**Background**

Laboratories and small workshops need to empty vessels, dry samples and back high-vacuum pumps from an ordinary socket. We want a single-stage, oil-sealed rotary vane vacuum pump for the bench or the floor beside it. It runs for up to eight hours a day, often unattended. We are a pump works with a foundry, a machine shop and hand assembly. We expect to sell 3,000 a year.

**Goals**

- Nominal pumping speed of at least 35 m³/h at 50 Hz.
- Ultimate pressure of 1 mbar or lower on dry gas.
- Damp air can be pumped for a full shift without spoiling the oil.
- If the power fails, the vessel keeps its vacuum and receives no oil.
- The exhaust may open into the room without visible oil mist.
- Routine service, wearing parts included, is done from the front and top with the pump in place.

**Constraints**

- Inlet and exhaust: DN 25 KF, facing up.
- Supply: 230 V, 50 Hz, single phase, through a detachable C13 cord rated 10 A.
- Room: 15 to 35 °C.
- Size: at most 320 mm wide, 550 mm long and 330 mm high, with everything fitted.
- Mass: at most 50 kg. One hoist hook of 12 mm section must lift it.
- Earth path from the cord's earth pin to the motor and pump bodies: at most 0.1 Ω.
- Works cost: at most €600.
- Fitters work with ordinary gauges. The shop doesn't sort parts by measured size, so close running gaps must be reachable without it.
- Tooling must pay for itself within five years.

## Design

**What the brief asks of the machine**

At a four-pole motor's 1,420 rpm, 35 m³/h needs 0.41 L a turn. The hardest running point is part-way through a pump-down. Ideal compression power peaks near 370 mbar, at about 0.0114 m³/s × 37 kPa = 420 W for the 41 m³/h chosen below. With the exhaust filter loaded to 0.6 bar it is 0.0114 × 59 kPa = 670 W. Valve losses, vane friction and cold oil come on top. The other load cases are 1 bar from outside on the inlet side, 0.6 bar inside the oil casing when the exhaust filter loads up, and 450 N on the lifting point.

**Speed and length**

1. **Direct drive at 1,420 rpm.** A belt drive at 700 rpm would need 0.83 L a turn, 1.7 times this chamber. The barrel wall and rotor alone, 83 mm longer, would add over 6 kg to the 45, which breaks the mass limit before any pulleys.
2. **No coupling.** The pump shaft runs on into the motor's keyed hollow rotor, and the motor has only its rear bearing. A coupled frame 90 motor has a 50 mm shaft end, and the pump needs another to match. That takes 498 mm to about 598, over the 550 allowed. The cost aim points the same way: no coupling, no bell housing, one bearing fewer.
3. **1.1 kW motor.** It gives 1,100 / 149 rad/s = 7.4 N·m. An 8 A breaker protects it below the cord's 10 A. Its reserve over the 670 W and the losses isn't shown yet and must be measured before release.

**A chamber that seals on oil**

4. **Bore 100 mm, 114 mm long, rotor 83.92 mm, 8 mm off centre.** The largest trapped cell is about 0.16 L. Three of these a turn give 0.48 L, or 41 m³/h.
5. **Three vanes in offset slots.** A radial slot must stop about 18 mm from the axis to leave metal round the shaft. It is then 24 mm deep, and a 16 mm stroke leaves 8 mm of vane held. Slots set 21 mm off the axis pass beside the shaft and take 40 mm vanes. At the full 18 mm stroke more than half of each vane stays in its slot.
6. **Glass-epoxy vanes without springs.** Each weighs about 47 g and is thrown out with up to 0.047 × 149² × 0.034 = 35 N. Three grooves in the leading face vent the slot under it.
7. **Iron stator and cover, steel rotor.** An aluminium stator would grow about 0.07 mm more than the rotor over 114 mm and 55 K, nearly doubling the 0.08 mm end float.
8. **The sealing gap is set, not sorted for.** The rotor must run 0.04 mm from the bore. The cover's 6.6 mm holes let it shift on its M6 screws until a dial gauge shows the gap at the front end. At the rear end, the bore is ground true to the bearing's seat. Cover and stator are then reamed together and dowelled.
9. **Needle bearings, 25 × 32 × 20.** The slots come within 18 mm of the axis. A common 52 mm ball bearing would open its seat into them; the 32 mm cup leaves 2 mm of land.

**Oil in, gas out**

10. **Oil reaches the bearings first.** Suction draws it from the sump through the rear bearing and along the rotor's deep keyway to the front one. A slot 0.4 mm deep in the cover then meters it into the chamber, so the shaft seals stay near sump pressure.
11. **Three 12 mm outlets under 0.2 mm spring-steel reeds.** The reeds roll on to a curved stop. Bending stress is 190,000 × 0.2 / (2 × 102) = 186 MPa.
12. **Oil casing on the left side.** Placed underneath, its 98 mm would take the height from 299 to about 397 mm. At the side, sight glass, drain and filter cover face forward, and the filler faces up.
13. **Cast aluminium casing.** Its 5.5 mm walls hold about 1.3 L of metal. In iron they would add nearly 6 kg and pass 50 kg.
14. **A pull-out mist cartridge.** Caught oil gathers in a well, where a float opens a 0.4 mm return jet.
15. **A narrow casing gasket.** Four M8 studs at 20 N·m give about 12.5 kN each, against about 500 N of gas force on the plenum opening. The difficulty is pressing the gasket between studs, so it is cut to 4 mm lands round the openings.

**Stopping and damp gas**

16. **A light disc valve under the inlet flange.** Its 6 mm lift opens π × 24 × 6 = 452 mm², equal to the 24 mm bore. At a stop, a soft spring and returning air close it.
17. **A 0.5 mm bleed, always open.** It vents the chamber after a stop, so the sump doesn't keep feeding oil into it.
18. **Gas ballast.** A knob admits air through a check disc into a cell already cut off from the inlet, which keeps vapour from condensing.

**Heat, mains and lifting**

19. **A shaft fan under a moulded cowl** drives air along the stator's ribs. The motor has its own fan. The cowl's two screws go in from the front, down wells in its wall, into the cover's lugs. At the side and underneath they would be out of reach with the pump in place.
20. **Electrics in a flame-retardant box on the motor.** The supply earth has its own screw on the motor, and a 4 mm² bond goes on to the stator.
21. **A lifting eye on a hexagon post**, screwed through the inlet plate into the stator.

**How the pieces are made at 3,000 a year**

- Stator and cover: sand cast iron, stress relieved, milled and ground. They need 1° draft and 2.5 mm stock. Bore, floor and front face are ground in one holding.
- Rotor and shaft: turned C45, then ground; the shaft is induction hardened. Vanes: milled laminate.
- Oil casing: gravity die cast over a sand core, with openings that carry the core.
- Inlet housing and filter cover: pressure die cast, with draft and even walls.
- Cowl, fan, box, lid and knob: injection moulded, mostly with 2.5 mm walls.
- Port flanges, ballast body, valve disc, post and jet: turned from bar, which needs no dies.
- Reeds and stop: laser cut. Gaskets: steel-rule dies.
- Bought: motor, bearings, seals, cartridge, clamps, sight glass, drain valve, feet, drip tray and electrics.

**Order of assembly**

1. Press the bearings into stator and cover.
2. Press the rotor on the shaft; insert rotor and vanes.
3. Fit the cover, set the gap, tighten, ream and dowel. Fit the seals.
4. Slide on the motor; fit reeds and stop.
5. Build up the oil casing and bolt it on crosswise.
6. Fit inlet valve, housing and flange, then ballast valve, fan, cowl and feet.
7. Fit the lifting eye, then the box. Connect the earths first, then the other leads, then the capacitors. Close the lid.
8. Fill with 1.4 L of oil; test earth, insulation and vacuum. Pack the cord and the drip tray with the pump.

**Check against the brief**

| Target | Verdict |
|---|---|
| 35 m³/h nominal | Met: 41 m³/h by displacement |
| 1 mbar | To be tested; estimate 0.5 mbar |
| Damp air for a shift | To be tested |
| Vacuum held, no oil returned | To be tested |
| No visible mist | To be tested; a clogged cartridge's bypass opens at 0.6 bar and lets mist out, so a change interval must be set |
| Service from front and top | Partly missed: oil, cartridge and vanes are reached from there, but the reeds and rear seal need the casing or the motor off. Question to the buyer: may reeds and rear seal wait for a workshop overhaul? |
| DN 25 KF ports, facing up | Met |
| 230 V, 10 A cord | Cord met: C14 inlet, 8 A breaker. The motor's full-load current isn't shown; its maker must confirm that it stays below 8 A |
| 15 to 35 °C | Cold start and hot running to be tested; oil estimated at 75 °C |
| 320 × 550 × 330 mm | Met: 291 × 498 × 299 mm without the cord, which plugs in at the right side. A straight plug and its bend may pass 320 mm, so the cord is bought with a right-angled plug at most 40 mm deep: 202 (shaft to casing's outside) + 71 (shaft to inlet's face) + 40 = 313 mm wide |
| 50 kg | Met: 45 kg, or 46 kg with the drip tray |
| 12 mm hook | The hook fits the eye's 20 mm hole; the pump hangs tilted towards the casing, by an estimated 10°, so the lift is to be tested, once the post is worked out for the side pull of 450 N × sin 10° = 78 N |
| Earth 0.1 Ω | To be tested |
| Gaps without sorting | To be tested: the cover sets the front gap, but grinding alone must hold the rear gap and the end float; add up the tolerances and the needle bearings' play first |
| Eight hours a day, often unattended | Not shown: bearing and vane life are still to be worked out, and a leak could starve the bearings unseen. A low-oil switch is needed and isn't in the model yet |
| €600, tooling payback | Not costed; release needs both sums, the tooling's over 15,000 pumps. Coupling-free drive and bar-turned small parts serve them |

Trade-offs I accept:

- The casing gasket must be soft aramid sheet; a hard one would stay slack between the studs.
- Some 30 ml of oil may enter the chamber while it vents, for about 15 s.
- The bleed admits a little air all the time, about 0.03 L/s. If it all leaked back to the inlet, it would hold 1,013 × 0.03 / 11.4 = 2.7 mbar there. Should the 1 mbar test fail, the bleed must shrink.
- Oil that passes the rear seal drips out under the pump instead of entering the motor. A loose steel tray between the feet is meant to catch it before anyone slips, and slides out forwards. About 26,500 mm² × 9 mm = 0.24 L of the oil lies below the feed hole, so the seal can lose at most 1.4 − 0.24 = 1.16 L. The tray, 145 × 425 × 21 mm in 1 mm sheet, holds 143 × 423 × 20 mm = 1.21 L to the brim. That spares under 1 mm of depth, so a sloping floor would spill it: the tray must grow, or the low-oil switch must limit the loss.
- The inlet spring is very soft and needs careful handling.
- The eye's centre is only 20 mm ahead of the box lid, so a thick hook won't pass.
- The cowl's slots are 5.8 mm wide, because the fan is only about 15 mm behind them. Slots of 8.4 mm would stop a 12 mm test finger but not smaller ones; ISO 13857 allows up to 6 mm from 10 mm away. The narrow slots have about 8% less open area, and the hot run must show that enough air still passes.

**The buyer's answer on reeds and rear seal holds up release**

It must come before release, since a no would change the stator and the oil casing. A way to the reeds and the rear seal from the front or top would then have to be worked out; the model that follows doesn't have one. The cord and the drip tray are loose, so the model leaves them out. Both are bought and only have to be there at delivery.

design.py (build123d, millimetres) builds the pieces and their assembly, and ends with product, the parts list, where each made piece names the folder of its shop programs. Part 1 of 3:

FILE: design.py
"""Oil-sealed single-stage rotary vane vacuum pump: 0.48 l a turn, 41 m3/h at 1420 rpm."""
from math import asin, cos, degrees, radians, sin, sqrt, tan

from build123d import *


# Stations: y runs back along the shaft from the cowl's rim; x and z count from the shaft's axis.
AXIS_Z, FACE_Y, FLOOR_Y, MOTOR_Y = 118, 103, 217, 253
SAND_DRAFT, DIE_DRAFT, MOULD_DRAFT, STOCK, SKIM, WALL = 1, 1.5, 1, 2.5, 0.6, 2.5
BLEND, EDGE_BREAK = WALL / 2, 0.3  # radius in the mouldings' inside corners; chamfer on the castings' cut edges
GASKET, GASKET_GAP, SPONGE, SPONGE_GAP = 1, 0.9, 1.5, 1  # fibre sheet and sponge rubber, free and clamped
PITCH = {3: 0.5, 5: 0.8, 6: 1, 8: 1.25, 10: 1.5}
G38, G12, G34 = (16.662, 1.337), (20.955, 1.814), (26.441, 1.814)  # ISO 228 pipe threads: diameter, pitch

# Pumping chamber
BORE, ECCENTRIC, SEAL_GAP, END_FLOAT = 100, 8, 0.04, 0.08
ROTOR_D, ROTOR_L = BORE - 2 * (ECCENTRIC + SEAL_GAP), FLOOR_Y - FACE_Y - END_FLOAT
SLOT_W, SLOT_OFFSET, SLOT_FOOT, SLOT_ANGLES = 6, 21, -5, (90, 210, 330)
VANE_T, VANE_H, VANE_L = SLOT_W - 0.08, 40, FLOOR_Y - FACE_Y - 0.2
ROTOR_EDGE, VANE_CORNER = 0.3, 0.8  # chamfers that clear the corner of the blind bore
VENTS, VENT_W, VENT_DEEP = [VANE_L * k / 4 for k in (1, 2, 3)], 8, 1.2
JOURNAL, MOTOR_SHAFT_D, FAN_SHAFT_D, FAN_FLAT = 25, 24, 20, 8.5
REAR_SEAT, FRONT_SEAT, KEY_LAND, SEAT_L, PRESS = 26, 29, 28.6, 22, 0.02  # the rotor slides over its key before the seats grip, and stops on the land
SHAFT_FRONT, FAN_Y, SHAFT_REAR = 44, 68, 340
KEY_W, KEY_H, KEY_L, KEY_SUNK, KEY_YS, KEYWAY_TO = 8, 7, 50, 4, (160, 305), 19
BEARING_D, BEARING_L, LIP_SEAL_D, LIP_SEAL_W = 32, 20, 40, 7  # HK2520 and DIN 3760 25 x 40 x 7
BEARING_SEAT, LEAD_IN, LEAD_ANGLE = BEARING_D - 0.02, 1, 30  # the middle of N6

# Stator
BARREL_R, RING_R, RIB_R, RIB_T, RIB_ANGLES = 67, 85, 84.5, 11, (70, 16, 2.5, -11, -24.5, -57, -88, -101)  # no finger passes between ribs and cowl
BLOCK_Y, PAD_Z, PAD_X, SOLE_Z = 136, 84, 17, -86
RING_BEVEL = 1  # cast on the motor ring's front edge, which no cutter reaches between the ribs
FLANGE_X, FLANGE_BACK, FLANGE_YS = -95, -84, (115, 277)
STUDS = [(y, z) for y in (125, 266) for z in (-70, 70)]
FRONT_FOOT, FOOT_RIB_Y, FOOT_RIB_W, FOOT_TAPPED = (28, 140), 128, 24, 18
COVER_SCREWS = [(ECCENTRIC + 69 * cos(radians(a)), 69 * sin(radians(a))) for a in (35, 135, 225, 315)]
DOWELS, DOWEL_D, DOWEL_L, DOWEL_SUNK, EAR_R = [(0, 69), (0, -69)], 6, 20, 10, 9
COVER_RING, GROOVE_W, GROOVE_DEEP = 118, 3, 1.5  # O-ring 118 x 2
PORT, PORT_D, PORT_END = (-26, 166), 24, 20  # inlet port
CRESCENT_D, CRESCENT_W, CRESCENT_OFFSET, CRESCENT_ANGLE = 70, 20, 25, 110  # keeps the inlet open for 118 degrees
PLENUM_Y, PLENUM_Z, PLENUM_SIZE = 182, -7, (76, 108)
SEAT_X, SEAT_Z, SEAT_SIZE, SEAT_R = -52, -31, (64, 56), 9  # reed seat
OUTLET_D, OUTLET_Z, OUTLET_PITCH, REED_Z = 12, -16, 20, -50
OUTLETS = [(PLENUM_Y + k * OUTLET_PITCH, OUTLET_Z) for k in (-1, 0, 1)]
POCKET_D, POCKET_W, POCKET_OFFSET, POCKET_ANGLE = 40, 14, 35, -150  # a pocket in the bore leads to each outlet
REED_SCREWS = [(PLENUM_Y + k * OUTLET_PITCH, REED_Z) for k in (-0.5, 0.5)]
FEED_WAY, RETURN_WAY = [(238, -70), (238, 0)], [(132, 2), (132, 48), (146, 62), (PORT[1], 62)]  # oil ways
WAY_W, WAY_DEEP, FEED_D, RETURN_D = 4, 3, 7, 5
GASKET_LAND, GASKET_EYE, GASKET_R = 4, 16, 1.5  # the casing's gasket
SPIGOT_D, SPIGOT_H, TIE_R = 95, 3, 77  # motor register
WEEP_WAY = [(0, -LIP_SEAL_D / 2), (0, SOLE_Z)]  # what passes the rear seal drips out under the motor
TIES = [(TIE_R * cos(radians(a)), TIE_R * sin(radians(a))) for a in (45, 135, 225, 315)]
BALLAST, BALLAST_Z, BALLAST_PAD_Y, BALLAST_PAD_W, PLUG_Y = (55, 180), 78, 143, 32, 157
BALLAST_THREAD, CHECK_FLOOR, CHECK_HOLE, LINK_Z = (16, 1.5), 13.5, 11, 58
GALLERY_R, GALLERY_D, BALLAST_ANGLE = 55.5, 4.8, -75  # ballast air enters behind the inlet's cut-off
GALLERY = (BALLAST[0], sqrt(GALLERY_R**2 - (BALLAST[0] - ECCENTRIC) ** 2))
BOND = (-50, 246)  # earth bond of the pump's body

# Front cover
COVER_R, COVER_T, COVER_SEAT, HUB_D, HUB_H = 65, 12, 10.5, 56, 32
LUG_ANGLES, LUG_R, LUG_W, LUG_H, LUG_SCREW = (-15, -108, 110), 85.4, 14, 16, 80.5
COWL_SCREWS = [(LUG_SCREW * cos(radians(a)), LUG_SCREW * sin(radians(a))) for a in LUG_ANGLES[:2]]
OIL_SLOT_ANGLE, OIL_SLOT_R, OIL_SLOT_DEEP = 30, 45, 0.4  # ahead of the compression and above the oil level

# Cowl and fan
COWL_R, COWL_L, GRILLE_R, GRILLE_Y = 86.5, 153, 66, 8
COWL_BACK_R = COWL_R + COWL_L * tan(radians(MOULD_DRAFT))
COWL_WELL, COWL_WELL_R = (20, 12.6), 6  # a screw's well at its mouth
GRILLE_HUB, GRILLE_PITCH, GRILLE_BAR, GRILLE_RINGS = 10, 8, 2.2, [(8, 22.5), (8, 0), (8, 22.5), (8, 0), (8, 22.5), (16, 11.25), (16, 0)]  # slots under 6 mm keep fingers off the fan
FAN_R, FAN_DISC_R, FAN_H, FAN_BLADES, FAN_HUB_D = 70, 58, 42, 9, 26

# Inlet
INLET, INLET_SIZE, INLET_T = (-37, 188), (98, 104), 5
INLET_Z = PAD_Z + GASKET_GAP
INLET_SCREWS, POST_AT = [(x, y) for x in (-41, 41) for y in (-45, 28)], (38, 43)  # the post's stud goes through the plate into the stator
POST, POST_AF, POST_H, POST_STUD, POST_TAPPED, POST_HOLE = (INLET[0] + POST_AT[0], INLET[1] + POST_AT[1]), 17, 58, 18, 17, 8.5
HOOD_SIZE, HOOD_Y, HOOD_H, HOOD_WALL, HOOD_NOSE = (57, 82), -3, 24, 3.5, 18
FINS, FIN_PITCH, FIN_T, FIN_Y, FIN_L, FIN_H = 7, 9.3, 3.6, -6, 80, 29
BOSS_D, NECK_Y, NECK_Z = 46, 15, 32
KF_D, KF_RIM, KF_RECESS, KF_DEEP, KF_TUBE, KF_BORE, KF_WEB = 40, 3, 26.2, 2.5, 28, 24, 3.9  # ISO 2861 DN 25 KF
NIPPLE_THREAD, NIPPLE_L, NIPPLE_LAND, NIPPLE_LEAD, RING_SEAT = (33, 1.5), 13, 1, 1.5, 1.9
INLET_NIPPLE, EXHAUST_NIPPLE = (46, 3, 22, 41, 3), (42, 9, 24, 36, 4)  # collar diameter and height, flange's height, spanner flats across and high

# Anti-suckback valve
DISC_D, DISC_T, DISC_BOSS, DISC_BOSS_H, STEM_D, STEM_L, DISC_TRAVEL = 28, 0.8, 16, 0.6, 3, 30, 6
FACING_T, FACING_SQUEEZE, BUTTON_NECK, BUTTON_D, BUTTON_H = 1, 0.1, 5, 7, 1.5
DISC_Z = INLET_Z + NECK_Z - NIPPLE_L + FACING_SQUEEZE - FACING_T - DISC_T
GUIDE, GUIDE_D, GUIDE_Z, SPRING_SEAT, SPRING_SUNK = (INLET[0], INLET[1] + NECK_Y), 3.2, DISC_Z - STEM_L - DISC_TRAVEL, 17.5, 1.5
DRAIN_WAY = [RETURN_WAY[-1], (GUIDE[1], GUIDE_Z + 3)]  # empties the guide into the inlet port
VALVE_SPRING = (0.35, 17, DISC_Z - PAD_Z + SPRING_SUNK)  # wire, outside, fitted length

# Exhaust valve
REED_T, REED_W, REED_ROOT, REED_L, REED_HEEL, STOP_T, STOP_ANGLE = 0.2, 17, 9, 43, 6, 2, 10

# Oil casing: x counts from its own middle
CASING_X, CASING_W, CASING_WALL, CASING_YS, CASING_ZS = -153, 98, 5.5, (12, 340), (-88, 111)
LEDGE_Z, LID_Y, INSIDE_Y, BOSS_Z = -5, 20, 26, 116
JOINT_X, JOINT_YS, JOINT_H = FLANGE_X - GASKET_GAP - CASING_X, (110, 282), 170
EXHAUST_Y, FILL_Y, SIGHT_Z, DRAIN_Z, SIGHT_SEAT, SEAT_Y, DIMPLE_AT, PIT_AT = 49, 310, -30, -78, 40, 13.5, (27, -65), (23, 55)
SHELF_ZS, BULKHEAD_YS, BAFFLE_Z, WINDOW_Z, WINDOW_SIZE = (16.5, 22), (266, 272), -10, -34, (64, 52)
FILTER_Z, FILTER_D, FILTER_YS, FILTER_SPIGOT, MOUTH_SIZE = 68, 60, (45, 262), 32, (70, 64)
SUMP_WALL, SUMP_BOSS_H, DRAIN_BOSS = 7, 6, 26  # the sump's front wall, and the bosses behind it for sight glass and drain
SOCKET_LEAD, RAIL_X, RAIL_T, RAIL_Z, RAIL_YS = 2, 17, 5, 42.5, (34, 60, 250)  # two ramped rails lead the cartridge to its socket
CASING_FOOT_Y, FOOT_BOSS_D, FOOT_BOSS_Z, FOOT_SEAT = 170, 20, -60, 18
WELL_Z, WELL_D, DUCT_D = 14, 31.5, 10.2
JET_AF, JET_L, JET_HEAD, JET_NOSE, JET_BORE, JET_SEAT, JET_RELIEF = 8, 7, 3, 1, 0.4, 0.6, 1.2
FLOAT_D, FLOAT_H, FLOAT_SKIRT, FLOAT_LIFT = 30, 15, 3.6, 1.6  # it lifts with 0.06 N; suction holds it on the jet with 0.03 N
FLOAT_Z, FLOAT_PAD_D, FLOAT_PIN_D, FLOAT_PIN_L = WELL_Z + JET_HEAD + JET_NOSE - FLOAT_SKIRT, 8, 3, 40
FLOAT_PIN_Z = FLOAT_Z + FLOAT_H + FLOAT_LIFT + FLOAT_PIN_D / 2
LID_SIZE, LID_T, LID_Z, LID_R, LID_WALL, LID_SEAT = (96, 114), 11, 54, 10, 4, 4.5
LID_RIM, LID_RIB_Z, LID_BOSS_H = 5, 37, 16
LID_SCREWS = [(x, z) for x in (-39, 39) for z in (-48, 48)]
DIMPLES, DIMPLE_PITCH, DIMPLE_D, SPRING_PEG = (6, 7), 11.3, 5.5, 19
FILTER_SPRING = (3.2, 26.5, FILTER_YS[0] - (LID_Y - GASKET_GAP - LID_T + LID_WALL))

# Gas ballast: heights above its pad
BALLAST_D, BALLAST_L, BALLAST_NOSE, BALLAST_TOP, PIP_D, METER_D = 25, 9, 1.5, 34.5, 6, 1.5
KNOB_THREAD, KNOB_LIFT, KNOB_Z, KNOB_D, KNOB_H, KNOB_BORE, KNOB_SKIRT = (24, 1), 1.5, 15, 31, 22, 25.5, 9.5
KNOB_TAPPED, VENT_Z, FRICTION_Z, KNOB_TURN = 16.5, 18, 18.2, -55
KNOB_PIN, KNOB_PIN_D, KNOB_PIN_L = (11, 7), 2, 20  # the pin runs in the body's groove and stops the knob when open
BLEED_Z, BLEED_D, SPANNER_HOLE, SPANNER_DEEP = 7, 0.5, 4, 8  # a hole for a pin spanner; the bleed in its floor vents the stopped pump
CHECK_T, CHECK_FLAT, CHECK_R = 2, 4.5, 2

# Motor and switch box
FRAME_R, FIN_R, SHIELD_Y, MOTOR_END, SLEEVE_D = 71, 83.5, 401, 472, 40
MOTOR_FOOT_YS, MOTOR_FOOT_XS, MOTOR_FOOT_T, REAR_FEET = (275, 440), (39, 78), 11, [(62.5, 428), (-62.5, 428)]
CAGE_D, CAGE_YS, MOTOR_COWL_R = 78, (275, 375), 86
SHIELD_VENT_W = 84  # across the outermost fins
FOOT_D, FOOT_H, FOOT_STUD = 30, 25, 22
BOX_Y, BOX_Z, BOX_SIZE, BOX_H, BOX_RIM, BOX_BOSS_H = 345, 94, (136, 168), 68, (156, 188), 15
BOX_SCREWS, PILOT_RS = [(x, y) for x in (-70.5, 70.5) for y in (-86.5, 86.5)], (1.3, 1.45)
TERMINAL_Y, TERMINAL_WINDOW = -20, 44
BASE_SCREWS = [(x, TERMINAL_Y + y) for x in (-30, 30) for y in (-30, 30)]
SWITCH_AT, RESET_AT, MAINS_AT, BLANK_AT = (-41, 41), (-6, 36), (52, 39), (3, 44)
RESET_SCREWS, MAINS_SCREWS = [(RESET_AT[0], RESET_AT[1] + k) for k in (-17, 17)], [(MAINS_AT[0] + k, MAINS_AT[1]) for k in (-20, 20)]
RUN_CAPACITOR, START_CAPACITOR = (-40, 45, 94), (7, 36, 70)  # x, diameter, length
BRACKET_XS, BRACKET_Y, BRACKET_T, CAPACITOR_Z = (-67, 27), 66, 2.8, 36  # both stand at the back, which leaves the front to the wires
MOTOR_PAD = 76
BOX_LID_STEP, BOX_LID_H = 6, 14

# What holds and joins the wires
GROMMET, GROMMET_HOLE, GROMMET_SEAT, GROMMET_PANEL = (BOND[0], -62), 12, 18, 1.5  # the hole passes the bond's lug
GROMMET_D, GROMMET_BORE, GROMMET_LIP, GROMMET_BARB, GROMMET_SKIN, BOND_D = 16, 8, 2, 0.8, 0.8, 4.2
CLIP_W, CLIP_T, CLIP_H, CLIP_BEND, CLIP_LEG, CLIP_HOLE, CLIP_BOSS_D, CLIP_BOSS_H = 10, 1.2, 2.6, 1, 8, 4.4, 7, 10.5
CLIP_BOSSES, CLIP_BORES = [(54, 19), (GROMMET[0] + 10, -36)], (6, 4)  # mains loom, bond
BOARD_H, COLLAR_H, TERMINAL_H, EARTH_BOSS_D, EARTH_BOSS_H = 8, 3, 11, 11, 5
TAB_L, CRIMP, RING_T = 9, 2, 0.8  # a receptacle's crimp begins CRIMP past the middle of its tab
LUG_PALM, LUG_PALM_T, LUG_END, LUG_TUBE, LUG_BORE, LUG_BARREL = 8.5, 1.7, 15.75, 4.8, 3.1, 7  # the bond's tube lugs, 4 mm2 and M5

UP, DOWN = (Align.CENTER, Align.CENTER, Align.MIN), (Align.CENTER, Align.CENTER, Align.MAX)


def front(y):
    """Plane across the shaft that looks forward: sketches are in (x, z)."""
    return Plane.XZ.offset(-y)


def level(z):
    return Plane.XY.offset(z)


def side(x):
    """Plane that looks to the right: sketches are in (y, z)."""
    return Plane.YZ.offset(x)


def polar(r, angle, x=0):
    return x + r * cos(radians(angle)), r * sin(radians(angle))


def slope(angle):
    return tan(radians(angle))


def holes(plane, places, d, depth):
    """Holes into the plane; a negative depth goes along its normal."""
    with Locations(plane), Locations(*places):
        Cylinder(d / 2, abs(depth), align=DOWN if depth > 0 else UP, mode=Mode.SUBTRACT)


def tapped(plane, places, d, depth):
    """Blind threads, with the tap drill's hole two pitches deeper."""
    holes(plane, places, d, depth)
    holes(plane, places, round(d - PITCH[d], 1), depth + 2 * PITCH[d] * (1 if depth > 0 else -1))


def lead_in(plane, d):
    """The chamfer at the mouth of a seat that goes into the plane."""
    with Locations(plane):
        Cone(d / 2 - LEAD_IN * slope(LEAD_ANGLE), d / 2 + LEAD_IN * slope(LEAD_ANGLE), 2 * LEAD_IN, align=DOWN, mode=Mode.SUBTRACT)


def cut_box(xs, ys, zs):
    with Locations((sum(xs) / 2, sum(ys) / 2, sum(zs) / 2)):
        Box(xs[1] - xs[0], ys[1] - ys[0], zs[1] - zs[0], mode=Mode.SUBTRACT)


def turned(*profile):
    """A solid of revolution about z through the points (r, z)."""
    with BuildPart() as part:
        with BuildSketch(Plane.XZ):
            Polygon(*profile, align=None)
        revolve(axis=Axis.Z)
    return part.part


def drafted(section, plane, height, draft):
    """A section raised from the plane, narrowing as it leaves it; a negative height goes behind the plane."""
    with BuildPart() as block:
        extrude(section, abs(height), dir=(0, 0, 1), taper=draft)
        if height < 0:
            mirror(about=Plane.XY, mode=Mode.REPLACE)
    return plane * block.part


def tapered(plane, at, size, r, height, draft):
    """A rounded block with draft."""
    with BuildSketch() as section, Locations(at):
        RectangleRounded(*size, r)
    return drafted(section.sketch, plane, height, draft)


def rounded(r, *corners):
    with BuildSketch() as section:
        Polygon(*corners, align=None)
        fillet(section.vertices(), r)
    return section.sketch


def inside_corners(edges):
    """The hollow edges among these that are longer than two walls are thick."""
    return edges.filter_by(lambda edge: edge.length > 2 * WALL and edge.is_interior)


def ways(*lines, width=WAY_W):
    """Sketches oil ways through the points of each line."""
    for line in lines:
        for a, b in zip(line, line[1:]):
            SlotCenterPoint(((a[0] + b[0]) / 2, (a[1] + b[1]) / 2), b, width)


def plenum_core():
    return tapered(side(FLANGE_X - 5), (PLENUM_Y, PLENUM_Z), PLENUM_SIZE, 10, SEAT_X - STOCK - FLANGE_X + 5, 2)


def stator_casting():
    """Parted at the bore's floor; the faces that are machined carry stock."""
    left, top, sole = FLANGE_X - 4.5, PAD_Z + 4.5, SOLE_Z - 4.5
    x0, x1, foot = BALLAST[0] - BALLAST_PAD_W / 2, BALLAST[0] + BALLAST_PAD_W / 2, FRONT_FOOT[0]
    with BuildSketch() as barrel:
        with Locations((ECCENTRIC, 0)):
            Circle(BARREL_R)
        for angle in RIB_ANGLES:
            with Locations(polar(RIB_R - 20, angle)):
                SlotOverall(40, RIB_T, rotation=angle)
        with Locations(*COVER_SCREWS, *DOWELS):
            Circle(EAR_R)
        fillet(barrel.vertices().filter_by(lambda v: abs(Vector(v.X - ECCENTRIC, v.Y).length - BARREL_R) < 1e-3 and abs(v.Y) > 0.1), 1.5)
    block = rounded(4, (left, sole), (-32, sole), (-22, -40), (PAD_X + 3, 40), (PAD_X + 10, 76), (PAD_X - 1, top), (left, top))
    flange = rounded(4, (left, sole), (FLANGE_BACK + 4, sole), (FLANGE_BACK + 4, top), (left, top))
    pad = rounded(3, (x0, 20), (x1 - 6, 20), (x1, 60), (x1, BALLAST_Z + 4), (x0, BALLAST_Z + 4))
    rib = rounded(4, (foot - FOOT_RIB_W / 2, sole), (foot + FOOT_RIB_W / 2, sole), (foot + FOOT_RIB_W / 2 + 5, -64), (foot - FOOT_RIB_W / 2, -45))
    with BuildPart() as casting:
        add(drafted(barrel.sketch, front(FLOOR_Y), FLOOR_Y - FACE_Y + STOCK, SAND_DRAFT))
        with Locations(front(FLOOR_Y)):  # motor ring
            Cone(RING_R - (MOTOR_Y + STOCK - FLOOR_Y) * slope(SAND_DRAFT), RING_R, MOTOR_Y + STOCK - FLOOR_Y, align=DOWN)
            Cone(RING_R, RING_R - RING_BEVEL, RING_BEVEL, align=UP)
        for section, ends in ((block, (BLOCK_Y, MOTOR_Y + STOCK)), (flange, FLANGE_YS), (pad, (BALLAST_PAD_Y, FLOOR_Y + 6)), (rib, (FOOT_RIB_Y, FLOOR_Y + 6))):
            for y in ends:
                add(drafted(section, front(FLOOR_Y), FLOOR_Y - y, SAND_DRAFT))
        with Locations(front(FLOOR_Y - STOCK)), Locations((ECCENTRIC, 0)):
            Cone(BORE / 2 - 4.5, BORE / 2 - 2, FLOOR_Y - FACE_Y, align=UP, mode=Mode.SUBTRACT)
    return casting.part


def make_stator():
    far = (-150, 150)
    with BuildPart() as stator:
        add(stator_casting())
        add(plenum_core(), mode=Mode.SUBTRACT)
        cut_box(far, (0, FACE_Y), far)
        cut_box((FLANGE_BACK, 150), (MOTOR_Y, 300), far)
        cut_box((FLANGE_BACK, FLANGE_BACK + 20), (0, BLOCK_Y - 1), far)
        cut_box((-150, FLANGE_X), (0, 300), far)
        cut_box(far, (0, 300), (PAD_Z, 150))
        cut_box(far, (0, 300), (-150, SOLE_Z))
        cut_box((BALLAST[0] - 20, 150), (0, 300), (BALLAST_Z, 150))
        # bore, bearing, seal and motor register
        holes(front(FACE_Y), [(ECCENTRIC, 0)], BORE, FLOOR_Y - FACE_Y)
        holes(front(FLOOR_Y), [(0, 0)], BEARING_SEAT, MOTOR_Y - FLOOR_Y)
        holes(front(MOTOR_Y), [(0, 0)], LIP_SEAL_D, -SPIGOT_H - LIP_SEAL_W - 0.5)
        holes(front(MOTOR_Y), [(0, 0)], SPIGOT_D, -SPIGOT_H)
        lead_in(front(MOTOR_Y - SPIGOT_H).reverse(), LIP_SEAL_D)
        lead_in(front(MOTOR_Y - SPIGOT_H - LIP_SEAL_W - 0.5).reverse(), BEARING_SEAT)
        with BuildSketch(front(MOTOR_Y)):
            ways(WEEP_WAY)
        extrude(amount=SPIGOT_H + LEAD_IN, mode=Mode.SUBTRACT)
        tapped(front(MOTOR_Y), TIES, 6, -15)
        with BuildSketch(front(FACE_Y)), Locations((ECCENTRIC, 0)):
            Circle(COVER_RING / 2 + GROOVE_W)
            Circle(COVER_RING / 2, mode=Mode.SUBTRACT)
        extrude(amount=-GROOVE_DEEP, mode=Mode.SUBTRACT)
        tapped(front(FACE_Y), COVER_SCREWS, 6, 16)
        holes(front(FACE_Y), DOWELS, DOWEL_D, DOWEL_SUNK)
        holes(front(FACE_Y), DOWELS, DOWEL_D - 0.2, DOWEL_SUNK + 1)
        # inlet
        holes(level(PAD_Z), [PORT], PORT_D, PAD_Z - PORT_END)
        holes(front(PORT[1] - CRESCENT_W / 2), [polar(CRESCENT_OFFSET, CRESCENT_ANGLE, ECCENTRIC)], CRESCENT_D, CRESCENT_W)
        holes(level(PAD_Z), [GUIDE], GUIDE_D, PAD_Z - GUIDE_Z)
        holes(level(PAD_Z), [GUIDE], SPRING_SEAT, SPRING_SUNK)
        tapped(level(PAD_Z), [(INLET[0] + x, INLET[1] + y) for x, y in INLET_SCREWS], 6, 13)
        tapped(level(PAD_Z), [POST], 8, POST_STUD - INLET_T + 2)
        tapped(level(PAD_Z), [BOND], 5, 11)
        tapped(level(SOLE_Z), [FRONT_FOOT], 8, -FOOT_TAPPED)
        # exhaust and oil ways
        add(tapered(side(FLANGE_X), (PLENUM_Y, SEAT_Z), SEAT_SIZE, SEAT_R, SEAT_X - FLANGE_X, 0), mode=Mode.SUBTRACT)
        holes(side(SEAT_X), OUTLETS, OUTLET_D, -20)
        for y, _ in OUTLETS:
            holes(front(y - POCKET_W / 2), [polar(POCKET_OFFSET, POCKET_ANGLE, ECCENTRIC)], POCKET_D, POCKET_W)
        tapped(side(SEAT_X), REED_SCREWS, 5, -12)
        holes(side(FLANGE_X), STUDS, 9, FLANGE_X - FLANGE_BACK)
        holes(side(FLANGE_X), FEED_WAY[-1:], FEED_D, FLANGE_X + 12)
        holes(side(FLANGE_X), RETURN_WAY[-1:], RETURN_D, FLANGE_X - PORT[0] + 9)
        holes(side(FLANGE_X), DRAIN_WAY[-1:], RETURN_D, FLANGE_X - GUIDE[0])
        with BuildSketch(side(FLANGE_X)):
            ways(FEED_WAY, RETURN_WAY, DRAIN_WAY)
        extrude(amount=WAY_DEEP, mode=Mode.SUBTRACT)
        # gas ballast: valve seat, link, riser under the plug, gallery to the front face
        holes(level(BALLAST_Z), [BALLAST], BALLAST_THREAD[0] + 5, GROOVE_DEEP)
        holes(level(BALLAST_Z), [BALLAST], BALLAST_THREAD[0], CHECK_FLOOR - 1.5 * BALLAST_THREAD[1])
        holes(level(BALLAST_Z), [BALLAST], BALLAST_THREAD[0] - BALLAST_THREAD[1], CHECK_FLOOR)
        holes(level(BALLAST_Z), [BALLAST], CHECK_HOLE, BALLAST_Z - LINK_Z + 4.5)
        holes(front(BALLAST_PAD_Y), [(BALLAST[0], LINK_Z)], 6.8, BALLAST[1] - BALLAST_PAD_Y - 4)
        holes(front(BALLAST_PAD_Y), [(BALLAST[0], LINK_Z)], 8, 9)
        holes(level(BALLAST_Z), [(BALLAST[0], PLUG_Y)], 6, 11)
        holes(level(BALLAST_Z), [(BALLAST[0], PLUG_Y)], 5, BALLAST_Z - GALLERY[1] + 2)
        holes(front(FACE_Y), [GALLERY], GALLERY_D, PLUG_Y - FACE_Y)
    return stator.part


def cover_casting():
    with BuildPart() as casting:
        with BuildSketch(level(-STOCK)):
            with Locations((ECCENTRIC, 0)):
                Circle(COVER_R)
            with Locations(*COVER_SCREWS, *DOWELS):
                Circle(EAR_R)
        extrude(amount=COVER_T + STOCK, taper=SAND_DRAFT)
        for angle in LUG_ANGLES:
            add(tapered(level(-STOCK).rotated((0, 0, angle)), (LUG_R + 2 - 33, 0), (66, LUG_W), 3, LUG_H + STOCK, SAND_DRAFT))
        with Locations(level(COVER_T)):
            Cone(HUB_D / 2, HUB_D / 2 - 2, HUB_H - COVER_T + STOCK, align=UP)
    return casting.part


def make_front_cover():
    with BuildPart() as cover:
        add(cover_casting())
        Cylinder(LUG_R, HUB_H, align=UP, mode=Mode.INTERSECT)
        holes(level(HUB_H), [(0, 0)], BEARING_SEAT, HUB_H)
        holes(level(HUB_H), [(0, 0)], LIP_SEAL_D, LIP_SEAL_W + 0.5)
        lead_in(level(HUB_H), LIP_SEAL_D)
        lead_in(level(HUB_H - LIP_SEAL_W - 0.5), BEARING_SEAT)
        holes(level(COVER_T), COVER_SCREWS, 6.6, COVER_T)
        holes(level(COVER_T), COVER_SCREWS, 12, COVER_T - COVER_SEAT)
        holes(level(COVER_T), DOWELS, DOWEL_D, COVER_T)
        with BuildSketch():  # ballast duct round the bore and into the chamber
            end = polar(GALLERY_R, BALLAST_ANGLE, ECCENTRIC)
            SlotArc(RadiusArc(GALLERY, end, GALLERY_R), WAY_W)
            SlotCenterPoint(polar(GALLERY_R - 5.5, BALLAST_ANGLE, ECCENTRIC), end, WAY_W)
        extrude(amount=WAY_DEEP, mode=Mode.SUBTRACT)
        with BuildSketch():  # meters the oil from the bearing to the chamber, so that the shaft seals stay near the sump's pressure
            SlotCenterPoint(polar(OIL_SLOT_R / 2, OIL_SLOT_ANGLE), polar(OIL_SLOT_R, OIL_SLOT_ANGLE), WAY_W)
        extrude(amount=OIL_SLOT_DEEP, mode=Mode.SUBTRACT)
        tapped(level(LUG_H), COWL_SCREWS, 5, 11)
    return cover.part


def make_rotor():
    with BuildPart() as rotor:
        Cylinder(ROTOR_D / 2, ROTOR_L, align=UP)
        chamfer(rotor.edges().filter_by(GeomType.CIRCLE), ROTOR_EDGE)
        holes(level(0), [(0, 0)], REAR_SEAT, -SEAT_L)
        holes(level(ROTOR_L), [(0, 0)], FRONT_SEAT, ROTOR_L - SEAT_L)
        with BuildSketch():
            Rectangle(KEYWAY_TO, KEY_W, align=(Align.MIN, Align.CENTER))  # deep: it leads oil to the front bearing
            for angle in SLOT_ANGLES:
                with Locations(Rot(0, 0, angle) * Pos(SLOT_FOOT, SLOT_OFFSET)):
                    Rectangle(ROTOR_D, SLOT_W, align=(Align.MIN, Align.CENTER))
        extrude(amount=ROTOR_L, mode=Mode.SUBTRACT)
    return rotor.part


def shaft_profile(stock=0):
    """(r, z) from the motor's end up to the front seat, and from there to the fan's end; stock lies on the faces that are ground."""
    motor, journal, rear, land, ahead = (d / 2 + stock for d in (MOTOR_SHAFT_D, JOURNAL, REAR_SEAT + PRESS, KEY_LAND, FRONT_SEAT + PRESS))
    shoulder, fan = FLOOR_Y - END_FLOAT / 2 - SEAT_L, FAN_SHAFT_D / 2 - 0.05
    rising = [(motor - 1, SHAFT_REAR), (motor, SHAFT_REAR - 2), (motor, MOTOR_Y + 5), (journal, MOTOR_Y + 3), (journal, FLOOR_Y - 1), (rear, FLOOR_Y - 3), (rear, shoulder + stock),
              (land, shoulder + stock), (land, FACE_Y + SEAT_L + 2), (ahead, FACE_Y + SEAT_L)]
    falling = [(ahead, FACE_Y + 3), (ahead - 0.8, FACE_Y + 1), (journal, FACE_Y + 1), (journal, FAN_Y + 3), (journal - 1.3, FAN_Y), (fan, FAN_Y), (fan, SHAFT_FRONT + 2), (fan - 0.8, SHAFT_FRONT)]
    return [[(r, SHAFT_REAR - y) for r, y in points] for points in (rising, falling)]


def make_shaft():
    length, (rising, falling) = SHAFT_REAR - SHAFT_FRONT, shaft_profile()
    with BuildPart() as shaft:
        add(turned((0, 0), *rising, *falling, (0, length)))
        for y, d in zip(KEY_YS, (KEY_LAND, MOTOR_SHAFT_D)):  # DIN 6885 keyways
            with BuildSketch(side(d / 2 - KEY_SUNK)), Locations((0, SHAFT_REAR - y)):
                SlotOverall(KEY_L, KEY_W, rotation=90)
            extrude(amount=KEY_H, mode=Mode.SUBTRACT)
        cut_box((FAN_FLAT, 20), (-20, 20), (SHAFT_REAR - FAN_Y + 2, length))
        tapped(level(length), [(0, 0)], 6, 17)
    return shaft.part


def make_vane():
    """Its heel is at x = 0, and its rounded tip runs on the bore."""
    with BuildPart() as vane:
        with BuildSketch():
            Rectangle(VANE_H - VANE_T / 2, VANE_T, align=(Align.MIN, Align.CENTER))
            with Locations((VANE_H - VANE_T / 2, 0)):
                Circle(VANE_T / 2)
        extrude(amount=VANE_L)
        with BuildSketch(Plane.XZ), Locations((VANE_H, 0), (VANE_H, VANE_L)):
            RegularPolygon(VANE_CORNER, 4)
        extrude(amount=VANE_T, both=True, mode=Mode.SUBTRACT)
        for z in VENTS:  # on the leading face: the pressure ahead of the vane gets under its heel
            cut_box((0, VANE_H), (-VANE_T / 2, VENT_DEEP - VANE_T / 2), (z - VENT_W / 2, z + VENT_W / 2))
    return vane.part


def vane_heel(angle):
    """Where the heel stands along its slot when the tip lies on the bore."""
    along, across = polar(ECCENTRIC, -angle)
    return along + sqrt((BORE / 2 - VANE_T / 2 - 0.01) ** 2 - (SLOT_OFFSET - across) ** 2) - (VANE_H - VANE_T / 2)


def make_fan():
    hub = FAN_Y - SHAFT_FRONT
    with BuildPart() as fan:
        Cylinder(FAN_DISC_R, WALL, align=UP)
        Cone(FAN_HUB_D / 2, FAN_HUB_D / 2 - hub * slope(MOULD_DRAFT), hub, align=UP)
        with BuildSketch(), PolarLocations((FAN_R + 11.5) / 2, FAN_BLADES):
            Rectangle(FAN_R - 11.5, 2.8)
        extrude(amount=FAN_H, taper=0.75)
        add(turned((0, hub), (FAN_HUB_D / 2 + 1, hub), (FAN_R / 2, FAN_H), (0, FAN_H)), mode=Mode.SUBTRACT)  # eye
        fillet(inside_corners(fan.edges()), BLEND)
        with BuildSketch():  # bore with the driving flat
            Circle(FAN_SHAFT_D / 2 + 0.2)
            with Locations((FAN_FLAT + 0.27, 0)):
                Rectangle(5, FAN_SHAFT_D, align=(Align.MIN, Align.CENTER), mode=Mode.SUBTRACT)
        extrude(amount=hub, taper=0.52, mode=Mode.SUBTRACT)
        holes(level(0), [(0, 0)], FAN_SHAFT_D + 0.5, -2.5)
    return fan.part


def cowl_body(wall=0, past=0):
    """The cowl's outside, or with wall the room in it; its rim is at z = 0 and it runs to -z."""
    with BuildPart() as body:
        with BuildSketch(Plane.XZ) as section:
            Polygon((0, -GRILLE_Y - wall), (GRILLE_R + 0.4 * wall, -GRILLE_Y - wall), (GRILLE_R + GRILLE_Y + 0.4 * wall, -wall), (COWL_R - wall, -wall),
                    (COWL_BACK_R - wall + past * slope(MOULD_DRAFT), -COWL_L - past), (0, -COWL_L - past), align=None)
            rim = section.vertices().group_by(Axis.Y)[-1].sort_by(Axis.X)
            fillet(rim[1], 7 - wall)
            fillet(section.vertices().group_by(Axis.Y)[-1].sort_by(Axis.X)[0], 5 - wall)
        revolve(axis=Axis.Z)
    return body.part


def cowl_notches():
    """Room for the port block, the casing flange, the front foot and the ballast pad."""
    block, flange, foot, pad = 3 - BLOCK_Y, 3 - FLANGE_YS[0], 3 - FOOT_RIB_Y, 3 - BALLAST_PAD_Y
    with BuildPart() as notches:
        for way, (x0, x1), z in ((1, (-150, PAD_X + 4), block), (-1, (-150, -28), block), (1, (-150, FLANGE_BACK + 2), flange), (-1, (-150, FLANGE_BACK + 2), flange),
                                 (-1, (FRONT_FOOT[0] - 16, FRONT_FOOT[0] + 16), foot), (1, (BALLAST[0] - 18, BALLAST[0] + 19), pad)):
            with BuildSketch(Plane.XZ):
                Polygon((x0, z), (x0 - 5, z - 60), (x1 + 5, z - 60), (x1, z), align=None)
            extrude(amount=-150 * way)
    return notches.part


def cowl_well(angle, wall=0):
    """The well that leads a screw and its key from the front to a lug, or with wall the block round it."""
    (reach, width), deep = COWL_WELL, FACE_Y - LUG_H - (0 if wall else WALL)
    with BuildPart() as well:
        for z in (1, -deep):
            grow = wall - (1 - z) * slope(MOULD_DRAFT)
            with BuildSketch(level(z).rotated((0, 0, angle))), Locations((LUG_SCREW + (reach - width) / 2, 0)):
                RectangleRounded(reach + 2 * grow, width + 2 * grow, COWL_WELL_R + grow)
        loft(ruled=True)
    return well.part


def make_cowl():
    with BuildPart() as cowl:
        add(cowl_body())
        with BuildPart(mode=Mode.SUBTRACT):
            add(cowl_body(WALL, 1))
            for angle in LUG_ANGLES[:2]:
                add(cowl_well(angle, WALL), mode=Mode.SUBTRACT)
        for angle in LUG_ANGLES[:2]:
            add(cowl_well(angle), mode=Mode.SUBTRACT)
        holes(level(WALL + LUG_H - FACE_Y), COWL_SCREWS, 5.5, WALL)
        add(cowl_notches(), mode=Mode.SUBTRACT)
        for k, (count, start) in enumerate(GRILLE_RINGS):
            inner = GRILLE_HUB + k * GRILLE_PITCH
            with BuildSketch(level(-GRILLE_Y)) as ring:
                Circle(inner + GRILLE_PITCH - GRILLE_BAR)
                Circle(inner, mode=Mode.SUBTRACT)
                with PolarLocations(inner + GRILLE_PITCH / 2, count, start):
                    Rectangle(1.5 * GRILLE_PITCH, GRILLE_BAR, mode=Mode.SUBTRACT)
                fillet(ring.vertices(), 1.2)
            extrude(amount=-WALL, mode=Mode.SUBTRACT)
    return cowl.part


def hood(wall=0, foot=0):
    """The inlet housing's hood, or with wall the room under it."""
    nose, top = HOOD_Y - HOOD_SIZE[1] / 2 + wall, HOOD_H - wall
    with BuildPart() as body:
        add(tapered(level(foot), (0, HOOD_Y), (HOOD_SIZE[0] - 2 * wall, HOOD_SIZE[1] - 2 * wall), 7 - wall, top - foot, 2 + wall / 3))
        with BuildSketch(Plane.YZ):
            Polygon((nose - 1, 6 - wall / 2), (nose + HOOD_NOSE - wall / 2, top), (nose - 1, top), align=None)
        extrude(amount=HOOD_SIZE[0], both=True, mode=Mode.SUBTRACT)
    return body.part


def inlet_casting():
    with BuildPart() as casting:
        add(tapered(level(-SKIM), (0, 0), INLET_SIZE, 7, INLET_T + SKIM, 3))
        add(hood())
        for k in range(FINS):
            add(tapered(level(INLET_T), ((k - FINS // 2) * FIN_PITCH, FIN_Y), (FIN_T, FIN_L), 1.5, FIN_H - INLET_T, DIE_DRAFT))
        with Locations((0, NECK_Y, INLET_T)):
            Cone(BOSS_D / 2 + 0.4, BOSS_D / 2 - 0.4, NECK_Z + SKIM - INLET_T, align=UP)
        add(hood(HOOD_WALL, -SKIM), mode=Mode.SUBTRACT)
        with Locations((0, NECK_Y, HOOD_H - HOOD_WALL)):
            Cone(14.6, 15.3, NECK_Z + SKIM - HOOD_H + HOOD_WALL, align=UP, mode=Mode.SUBTRACT)
    return casting.part


def make_inlet_housing():
    with BuildPart() as housing:
        add(inlet_casting())
        Box(200, 200, NECK_Z, align=UP, mode=Mode.INTERSECT)
        holes(level(NECK_Z), [(0, NECK_Y)], NIPPLE_THREAD[0], NECK_Z - HOOD_H + HOOD_WALL)
        holes(level(NECK_Z), [(0, NECK_Y)], NIPPLE_THREAD[0] + 6, RING_SEAT)
        holes(level(INLET_T), INLET_SCREWS, 6.6, INLET_T)
        holes(level(INLET_T), [POST_AT], POST_HOLE, INLET_T)
    return housing.part


KF_BACK = KF_RIM + (KF_D - KF_TUBE) / 2 * slope(15)


def nipple(collar, high, top, flats, flat_high):
    """A DN 25 KF flange on a threaded spigot, which ends in a narrow valve seat; its collar seats at z = 0."""
    r = NIPPLE_THREAD[0] / 2
    with BuildPart() as flange:
        add(turned((KF_BORE / 2, -NIPPLE_L), (KF_BORE / 2 + NIPPLE_LAND, -NIPPLE_L), (r, NIPPLE_LEAD - NIPPLE_L), (r, -3), (r - 1.1, -3), (r - 1.1, 0), (collar / 2, 0), (collar / 2, high - 0.5), (collar / 2 - 0.5, high),
                   (KF_TUBE / 2, high), (KF_TUBE / 2, top - KF_BACK), (KF_D / 2, top - KF_RIM), (KF_D / 2, top), (KF_RECESS / 2, top), (KF_RECESS / 2, top - KF_DEEP), (KF_BORE / 2, top - KF_DEEP)))
        for ys in ((flats / 2, 30), (-30, -flats / 2)):
            cut_box((-30, 30), ys, (high - flat_high, high))
    return flange.part


def make_inlet_flange():
    return nipple(*INLET_NIPPLE)


def make_exhaust_flange():
    return nipple(*EXHAUST_NIPPLE)


def make_valve_disc():
    """Anti-suckback disc: its facing is buttoned on above, and a boss centres the spring below."""
    neck = DISC_T + FACING_T
    return turned((0, -STEM_L), (STEM_D / 2 - 0.4, -STEM_L), (STEM_D / 2, 0.4 - STEM_L), (STEM_D / 2, -DISC_BOSS_H), (DISC_BOSS / 2, -DISC_BOSS_H), (DISC_BOSS / 2, 0), (DISC_D / 2, 0), (DISC_D / 2, DISC_T),
                  (BUTTON_NECK / 2, DISC_T), (BUTTON_NECK / 2, neck), (BUTTON_D / 2, neck), (BUTTON_D / 2, neck + 0.5), (BUTTON_NECK / 2 - 0.5, neck + BUTTON_H), (0, neck + BUTTON_H))


def make_disc_facing():
    return washer(BUTTON_NECK, DISC_D, FACING_T)


def coil(wire, outside, length):
    return turned((outside / 2 - wire, 0), (outside / 2, 0), (outside / 2, length), (outside / 2 - wire, length))


def make_valve_spring():
    return coil(*VALVE_SPRING)


def make_filter_spring():
    return coil(*FILTER_SPRING)


REED_SPAN = 2 * OUTLET_PITCH + REED_W
REED_HOLES = [(y - PLENUM_Y, 0) for y, _ in REED_SCREWS]


def reed_blank(fingers):
    with BuildSketch() as blank:
        with Locations((0, (REED_L - REED_HEEL) / 2)):
            RectangleRounded(REED_SPAN, REED_L + REED_HEEL, 6)
        if fingers:
            with Locations(*[(x, REED_ROOT + REED_L / 2) for x, _ in REED_HOLES]):
                SlotOverall(REED_L, OUTLET_PITCH - REED_W, rotation=90, mode=Mode.SUBTRACT)
        with Locations(*REED_HOLES):
            Circle(5.5 / 2, mode=Mode.SUBTRACT)
    return blank.sketch


def make_exhaust_reed():
    with BuildPart() as reed:
        extrude(reed_blank(True), REED_T)
    return reed.part


STOP_BEND, STOP_R, STOP_K = REED_ROOT + 7, 100, 0.5  # the reeds roll on to this curve


def make_reed_stop():
    allowance = radians(STOP_ANGLE) * (STOP_R + STOP_K * STOP_T)
    start, blank = STOP_BEND - allowance / 2, extrude(reed_blank(False), STOP_T)
    hinge = Axis((0, start, STOP_T + STOP_R), (1, 0, 0))
    with BuildPart() as stop:
        add(blank.split(front(start), Keep.TOP))
        revolve(stop.faces().sort_by(Axis.Y)[-1], hinge, STOP_ANGLE)
        add((Pos(0, -allowance) * blank.split(front(start + allowance), Keep.BOTTOM)).rotate(hinge, STOP_ANGLE))
    return stop.part


def parted_block(width, ys, zs, r_low, r_top, r_end):
    """A block that is drafted to both sides of x = 0, with rounded long and upright edges."""
    w, lean = width / 2, width / 2 * slope(DIE_DRAFT)
    with BuildPart() as block:
        for plane, (low, high), radii, mode in ((Plane.XZ, zs, (r_low, r_top), Mode.ADD), (Plane.XY, ys, (r_end, r_end), Mode.INTERSECT)):
            with BuildSketch(plane) as outline:
                Polygon((-w, low + lean), (0, low), (w, low + lean), (w, high - lean), (0, high), (-w, high - lean), align=None)
                fillet(outline.vertices().group_by(Axis.Y)[1], radii[0])
                fillet(outline.vertices().filter_by_position(Axis.Y, high - lean - 0.01, high - lean + 0.01), radii[1])
            extrude(amount=400, both=True, mode=mode)
    return block.part


def casing_outside():
    with BuildPart() as body:
        add(parted_block(CASING_W, CASING_YS, CASING_ZS, 4, 10, 3))
        with BuildSketch():  # stock on the cover's face
            lean = CASING_W * slope(DIE_DRAFT)
            Polygon((-CASING_W, 0), (CASING_W, 0), (CASING_W, LID_Y - STOCK + lean), (0, LID_Y - STOCK), (-CASING_W, LID_Y - STOCK + lean), align=None)
        extrude(amount=150, mode=Mode.SUBTRACT)
        add(tapered(side(CASING_W / 2 - 1), (sum(JOINT_YS) / 2, 0), (JOINT_YS[1] - JOINT_YS[0] + 3, JOINT_H - 4), 10, JOINT_X + 2 - CASING_W / 2 + 1, 10))
        with Locations((0, EXHAUST_Y, CASING_ZS[1] - 4)):
            Cylinder(BOSS_D / 2, BOSS_Z + 2 - CASING_ZS[1] + 4, align=UP)
        with Locations((0, FILL_Y, CASING_ZS[1] - 4)):
            Cylinder(17, BOSS_Z + 2 - CASING_ZS[1] + 4, align=UP)
        with Locations(front(CASING_YS[0] + 0.5)), Locations((0, DRAIN_Z)):
            Cylinder(14, 24, align=DOWN)
        with Locations(side(CASING_W / 2)), Locations(DIMPLE_AT):
            Cone(5, 6.5, 3, align=DOWN, mode=Mode.SUBTRACT)
        with Locations(side(CASING_W / 2)), Locations(PIT_AT):
            Cone(1.5, 2.2, 1.5, align=DOWN, mode=Mode.SUBTRACT)
    return body.part

def casing_core(prints=0):
    """Sump, riser and filter room, with the openings that carry the core."""
    width, low, high, back = CASING_W - 2 * CASING_WALL, CASING_ZS[0] + CASING_WALL, CASING_ZS[1] - CASING_WALL, CASING_YS[1] - CASING_WALL
    with BuildPart() as core:
        add(parted_block(width, (INSIDE_Y, back), (low, high), 2, 5, 3.5))
        add(parted_block(width, (CASING_YS[0] + SUMP_WALL, back), (low, LEDGE_Z - SUMP_WALL), 2, 2, 3.5))
        with BuildSketch(front(CASING_YS[0])):
            SlotCenterPoint((0, LEDGE_Z), (0, SIGHT_Z), SIGHT_SEAT)
            SlotCenterPoint((0, low), (0, DRAIN_Z), DRAIN_BOSS)
        extrude(amount=-SUMP_WALL - SUMP_BOSS_H, mode=Mode.SUBTRACT)
        cut_box((-60, 60), (0, BULKHEAD_YS[1]), SHELF_ZS)
        cut_box((-60, 60), BULKHEAD_YS, (BAFFLE_Z, 150))
        holes(front(FILTER_YS[1]), [(0, FILTER_Z)], BOSS_D, 12)
        holes(level(SHELF_ZS[1]), [(0, EXHAUST_Y)], WELL_D + 16, SHELF_ZS[1] - WELL_Z + 6)
        holes(level(FOOT_BOSS_Z), [(0, CASING_FOOT_Y)], FOOT_BOSS_D, FOOT_BOSS_Z - low)
        for x in (RAIL_X, -RAIL_X - RAIL_T):
            with BuildSketch(side(x)):
                Polygon((RAIL_YS[0], SHELF_ZS[1]), (RAIL_YS[2], SHELF_ZS[1]), (RAIL_YS[2], RAIL_Z), (RAIL_YS[1], RAIL_Z), align=None)
            extrude(amount=RAIL_T, mode=Mode.SUBTRACT)
        y, z = RETURN_WAY[0]
        add(tapered(front(INSIDE_Y), (0, z + 6), (DUCT_D + 9, 30), 7, INSIDE_Y - y - 11, 0), mode=Mode.SUBTRACT)
        add(tapered(side(0), (y, z + 7), (RETURN_D + 8, 27), 5, 60, 0), mode=Mode.SUBTRACT)
        for x, z in LID_SCREWS:
            add(tapered(front(INSIDE_Y), (x * 1.1, LID_Z + z + 5), (23, 25), 6, -LID_BOSS_H, 0), mode=Mode.SUBTRACT)
        for y, z in STUDS:
            add(tapered(side(JOINT_X), (y, z * 1.05), (20, 28), 8, -23, 0), mode=Mode.SUBTRACT)
        add(tapered(front(CASING_YS[0]), (CASING_W / 2, DIMPLE_AT[1]), (17, 22), 4, -26, 0), mode=Mode.SUBTRACT)
        add(tapered(front(INSIDE_Y + 3), (0, FILTER_Z), MOUTH_SIZE, 16, 14 + prints, 0))
        add(tapered(side(width / 2 - 2), (PLENUM_Y, WINDOW_Z), WINDOW_SIZE, 8, 19 + prints, 0))
        with Locations(front(FILTER_YS[1] - 4)), Locations((0, FILTER_Z)):
            Cylinder(FILTER_SPIGOT / 2 - 3, 18, align=DOWN)
        with Locations((0, EXHAUST_Y, WELL_Z + 2)):
            Cylinder(WELL_D / 2 - 2, SHELF_ZS[1] - WELL_Z, align=UP)
        for y, r in ((EXHAUST_Y, 13), (FILL_Y, 7.5)):
            with Locations((0, y, high - 2)):
                Cylinder(r, 16 + prints, align=UP)
    return core.part


def make_oil_casing():
    y, z = RETURN_WAY[0]
    with BuildPart() as casing:
        add(casing_outside())
        add(casing_core(), mode=Mode.SUBTRACT)
        cut_box((-99, 99), (0, LID_Y), (LEDGE_Z, 150))
        cut_box((JOINT_X, 99), (0, 400), (-150, 150))
        cut_box((-99, 99), (0, 400), (BOSS_Z, 150))
        # front: cover, return duct, cartridge seat, sight glass, drain
        tapped(front(LID_Y), [(x, LID_Z + z) for x, z in LID_SCREWS], 6, 14)
        holes(front(LID_Y), [(0, z)], DUCT_D, y + 3 - LID_Y)
        holes(front(LID_Y), [(0, z)], 12, 14)
        holes(front(LID_Y), [(0, FLOAT_PIN_Z)], FLOAT_PIN_D, INSIDE_Y - LID_Y)
        with Locations(front(FILTER_YS[1])), Locations((0, FILTER_Z)):  # the socket leads the O-ring in
            CounterSinkHole(FILTER_SPIGOT / 2, FILTER_SPIGOT / 2 + SOCKET_LEAD, 14, 90)
        with BuildSketch(front(SEAT_Y)):
            SlotCenterPoint((0, (SIGHT_Z + LEDGE_Z) / 2), (0, LEDGE_Z), SIGHT_SEAT)
        extrude(amount=5, mode=Mode.SUBTRACT)
        holes(front(SEAT_Y), [(0, SIGHT_Z)], G34[0], INSIDE_Y + 2 - SEAT_Y)
        holes(front(SEAT_Y), [(0, SIGHT_Z)], G34[0] + 6, RING_SEAT)
        holes(front(CASING_YS[0]), [(0, DRAIN_Z)], G38[0], 17.5)
        holes(front(CASING_YS[0]), [(0, DRAIN_Z)], 15.25, 20)
        # top: exhaust, float well, filler
        holes(level(BOSS_Z), [(0, EXHAUST_Y)], NIPPLE_THREAD[0], 13)
        holes(level(BOSS_Z), [(0, EXHAUST_Y)], NIPPLE_THREAD[0] + 6, RING_SEAT)
        holes(level(BOSS_Z), [(0, EXHAUST_Y)], WELL_D, BOSS_Z - WELL_Z)
        tapped(level(WELL_Z), [(0, EXHAUST_Y)], 5, WELL_Z - z - 1)
        holes(level(BOSS_Z), [(0, FILL_Y)], G12[0], 13)
        holes(level(BOSS_Z), [(0, FILL_Y)], G12[0] + 6, RING_SEAT)
        # joint face: studs, oil feed and return
        tapped(side(JOINT_X), STUDS, 8, 14)
        holes(side(JOINT_X), [(y, z)], RETURN_D, JOINT_X)
        holes(side(JOINT_X), FEED_WAY[:1], 6, 16)
        # foot
        holes(level(SOLE_Z), [(0, CASING_FOOT_Y)], FOOT_SEAT, 5)
        tapped(level(SOLE_Z), [(0, CASING_FOOT_Y)], 8, -FOOT_TAPPED)
    return casing.part


def filter_cover_room():
    """The cover fits either way up; the lower of the ribs between its hollows presses the gasket above the duct's plug."""
    end = LID_SIZE[1] / 2 - LID_RIM - LID_RIB_Z - LID_RIM / 2
    with BuildPart() as room:
        with BuildSketch(level(-SKIM)):
            RectangleRounded(LID_SIZE[0] - 2 * LID_RIM, 2 * LID_RIB_Z - LID_RIM, 4)
            with GridLocations(0, 2 * LID_RIB_Z + LID_RIM + end, 1, 2):
                RectangleRounded(60, end, 4)
        extrude(amount=LID_T - LID_WALL + SKIM, taper=4)
        fillet(room.edges().group_by(Axis.Z)[-1], 1)
    return room.part


def filter_cover_casting():
    with BuildPart() as cover:
        add(tapered(level(-SKIM), (0, 0), LID_SIZE, LID_R, LID_T + SKIM, 2))
        fillet(cover.edges().group_by(Axis.Z)[-1], 1.5)
        add(filter_cover_room(), mode=Mode.SUBTRACT)
        with Locations(level(LID_T - LID_WALL)), GridLocations(0, 2 * (FILTER_Z - LID_Z), 1, 2):  # the upper peg takes the cartridge's spring
            Cone(SPRING_PEG / 2 - 0.4, SPRING_PEG / 2, 5, align=DOWN)
            Cone(SPRING_PEG / 2 - 3, SPRING_PEG / 2 - 3.4, 5, align=DOWN, mode=Mode.SUBTRACT)
        with Locations(level(LID_T)):
            with Locations(*LID_SCREWS):
                Cone(5.6, 6.1, LID_T - LID_SEAT, align=DOWN, mode=Mode.SUBTRACT)
            with GridLocations(DIMPLE_PITCH, DIMPLE_PITCH, *DIMPLES):
                Cone(DIMPLE_D / 2 - 1, DIMPLE_D / 2, 1.8, align=DOWN, mode=Mode.SUBTRACT)
    return cover.part


def make_filter_cover():
    with BuildPart() as cover:
        add(filter_cover_casting())
        split(bisect_by=Plane.XY)
        holes(level(LID_SEAT), LID_SCREWS, 6.6, LID_SEAT)
    return cover.part


def gasket(thick, size, r, window, window_at, window_r, *hole_sets):
    with BuildPart() as sheet:
        with BuildSketch():
            RectangleRounded(*size, r)
            with Locations(window_at):
                RectangleRounded(*window, window_r, mode=Mode.SUBTRACT)
            for places, d in hole_sets:
                with Locations(*places):
                    Circle(d / 2, mode=Mode.SUBTRACT)
        extrude(amount=thick)
    return sheet.part


JOINT_Y = sum(FLANGE_YS) / 2
COVER_GASKET = GASKET, LID_SIZE, LID_R, MOUTH_SIZE, (0, FILTER_Z - LID_Z), 16, (LID_SCREWS, 6.6)
INLET_GASKET = GASKET, (INLET_SIZE[0] - 1, INLET_SIZE[1]), 7, (HOOD_SIZE[0] - 2 * HOOD_WALL, HOOD_SIZE[1] - 2 * HOOD_WALL), (0, HOOD_Y), 4, (INLET_SCREWS, 6.6), ([POST_AT], POST_HOLE)
LID_GASKET = SPONGE, BOX_RIM, 6, (BOX_SIZE[0] - 2 * WALL, BOX_SIZE[1] - 2 * WALL), (0, 0), 4, (BOX_SCREWS, 4)
BASE_GASKET = SPONGE, (MOTOR_PAD, MOTOR_PAD), 6, (TERMINAL_WINDOW, TERMINAL_WINDOW), (0, 0), 3, ([(x, y - TERMINAL_Y) for x, y in BASE_SCREWS], 5.5)


def make_cover_gasket():
    return gasket(*COVER_GASKET)
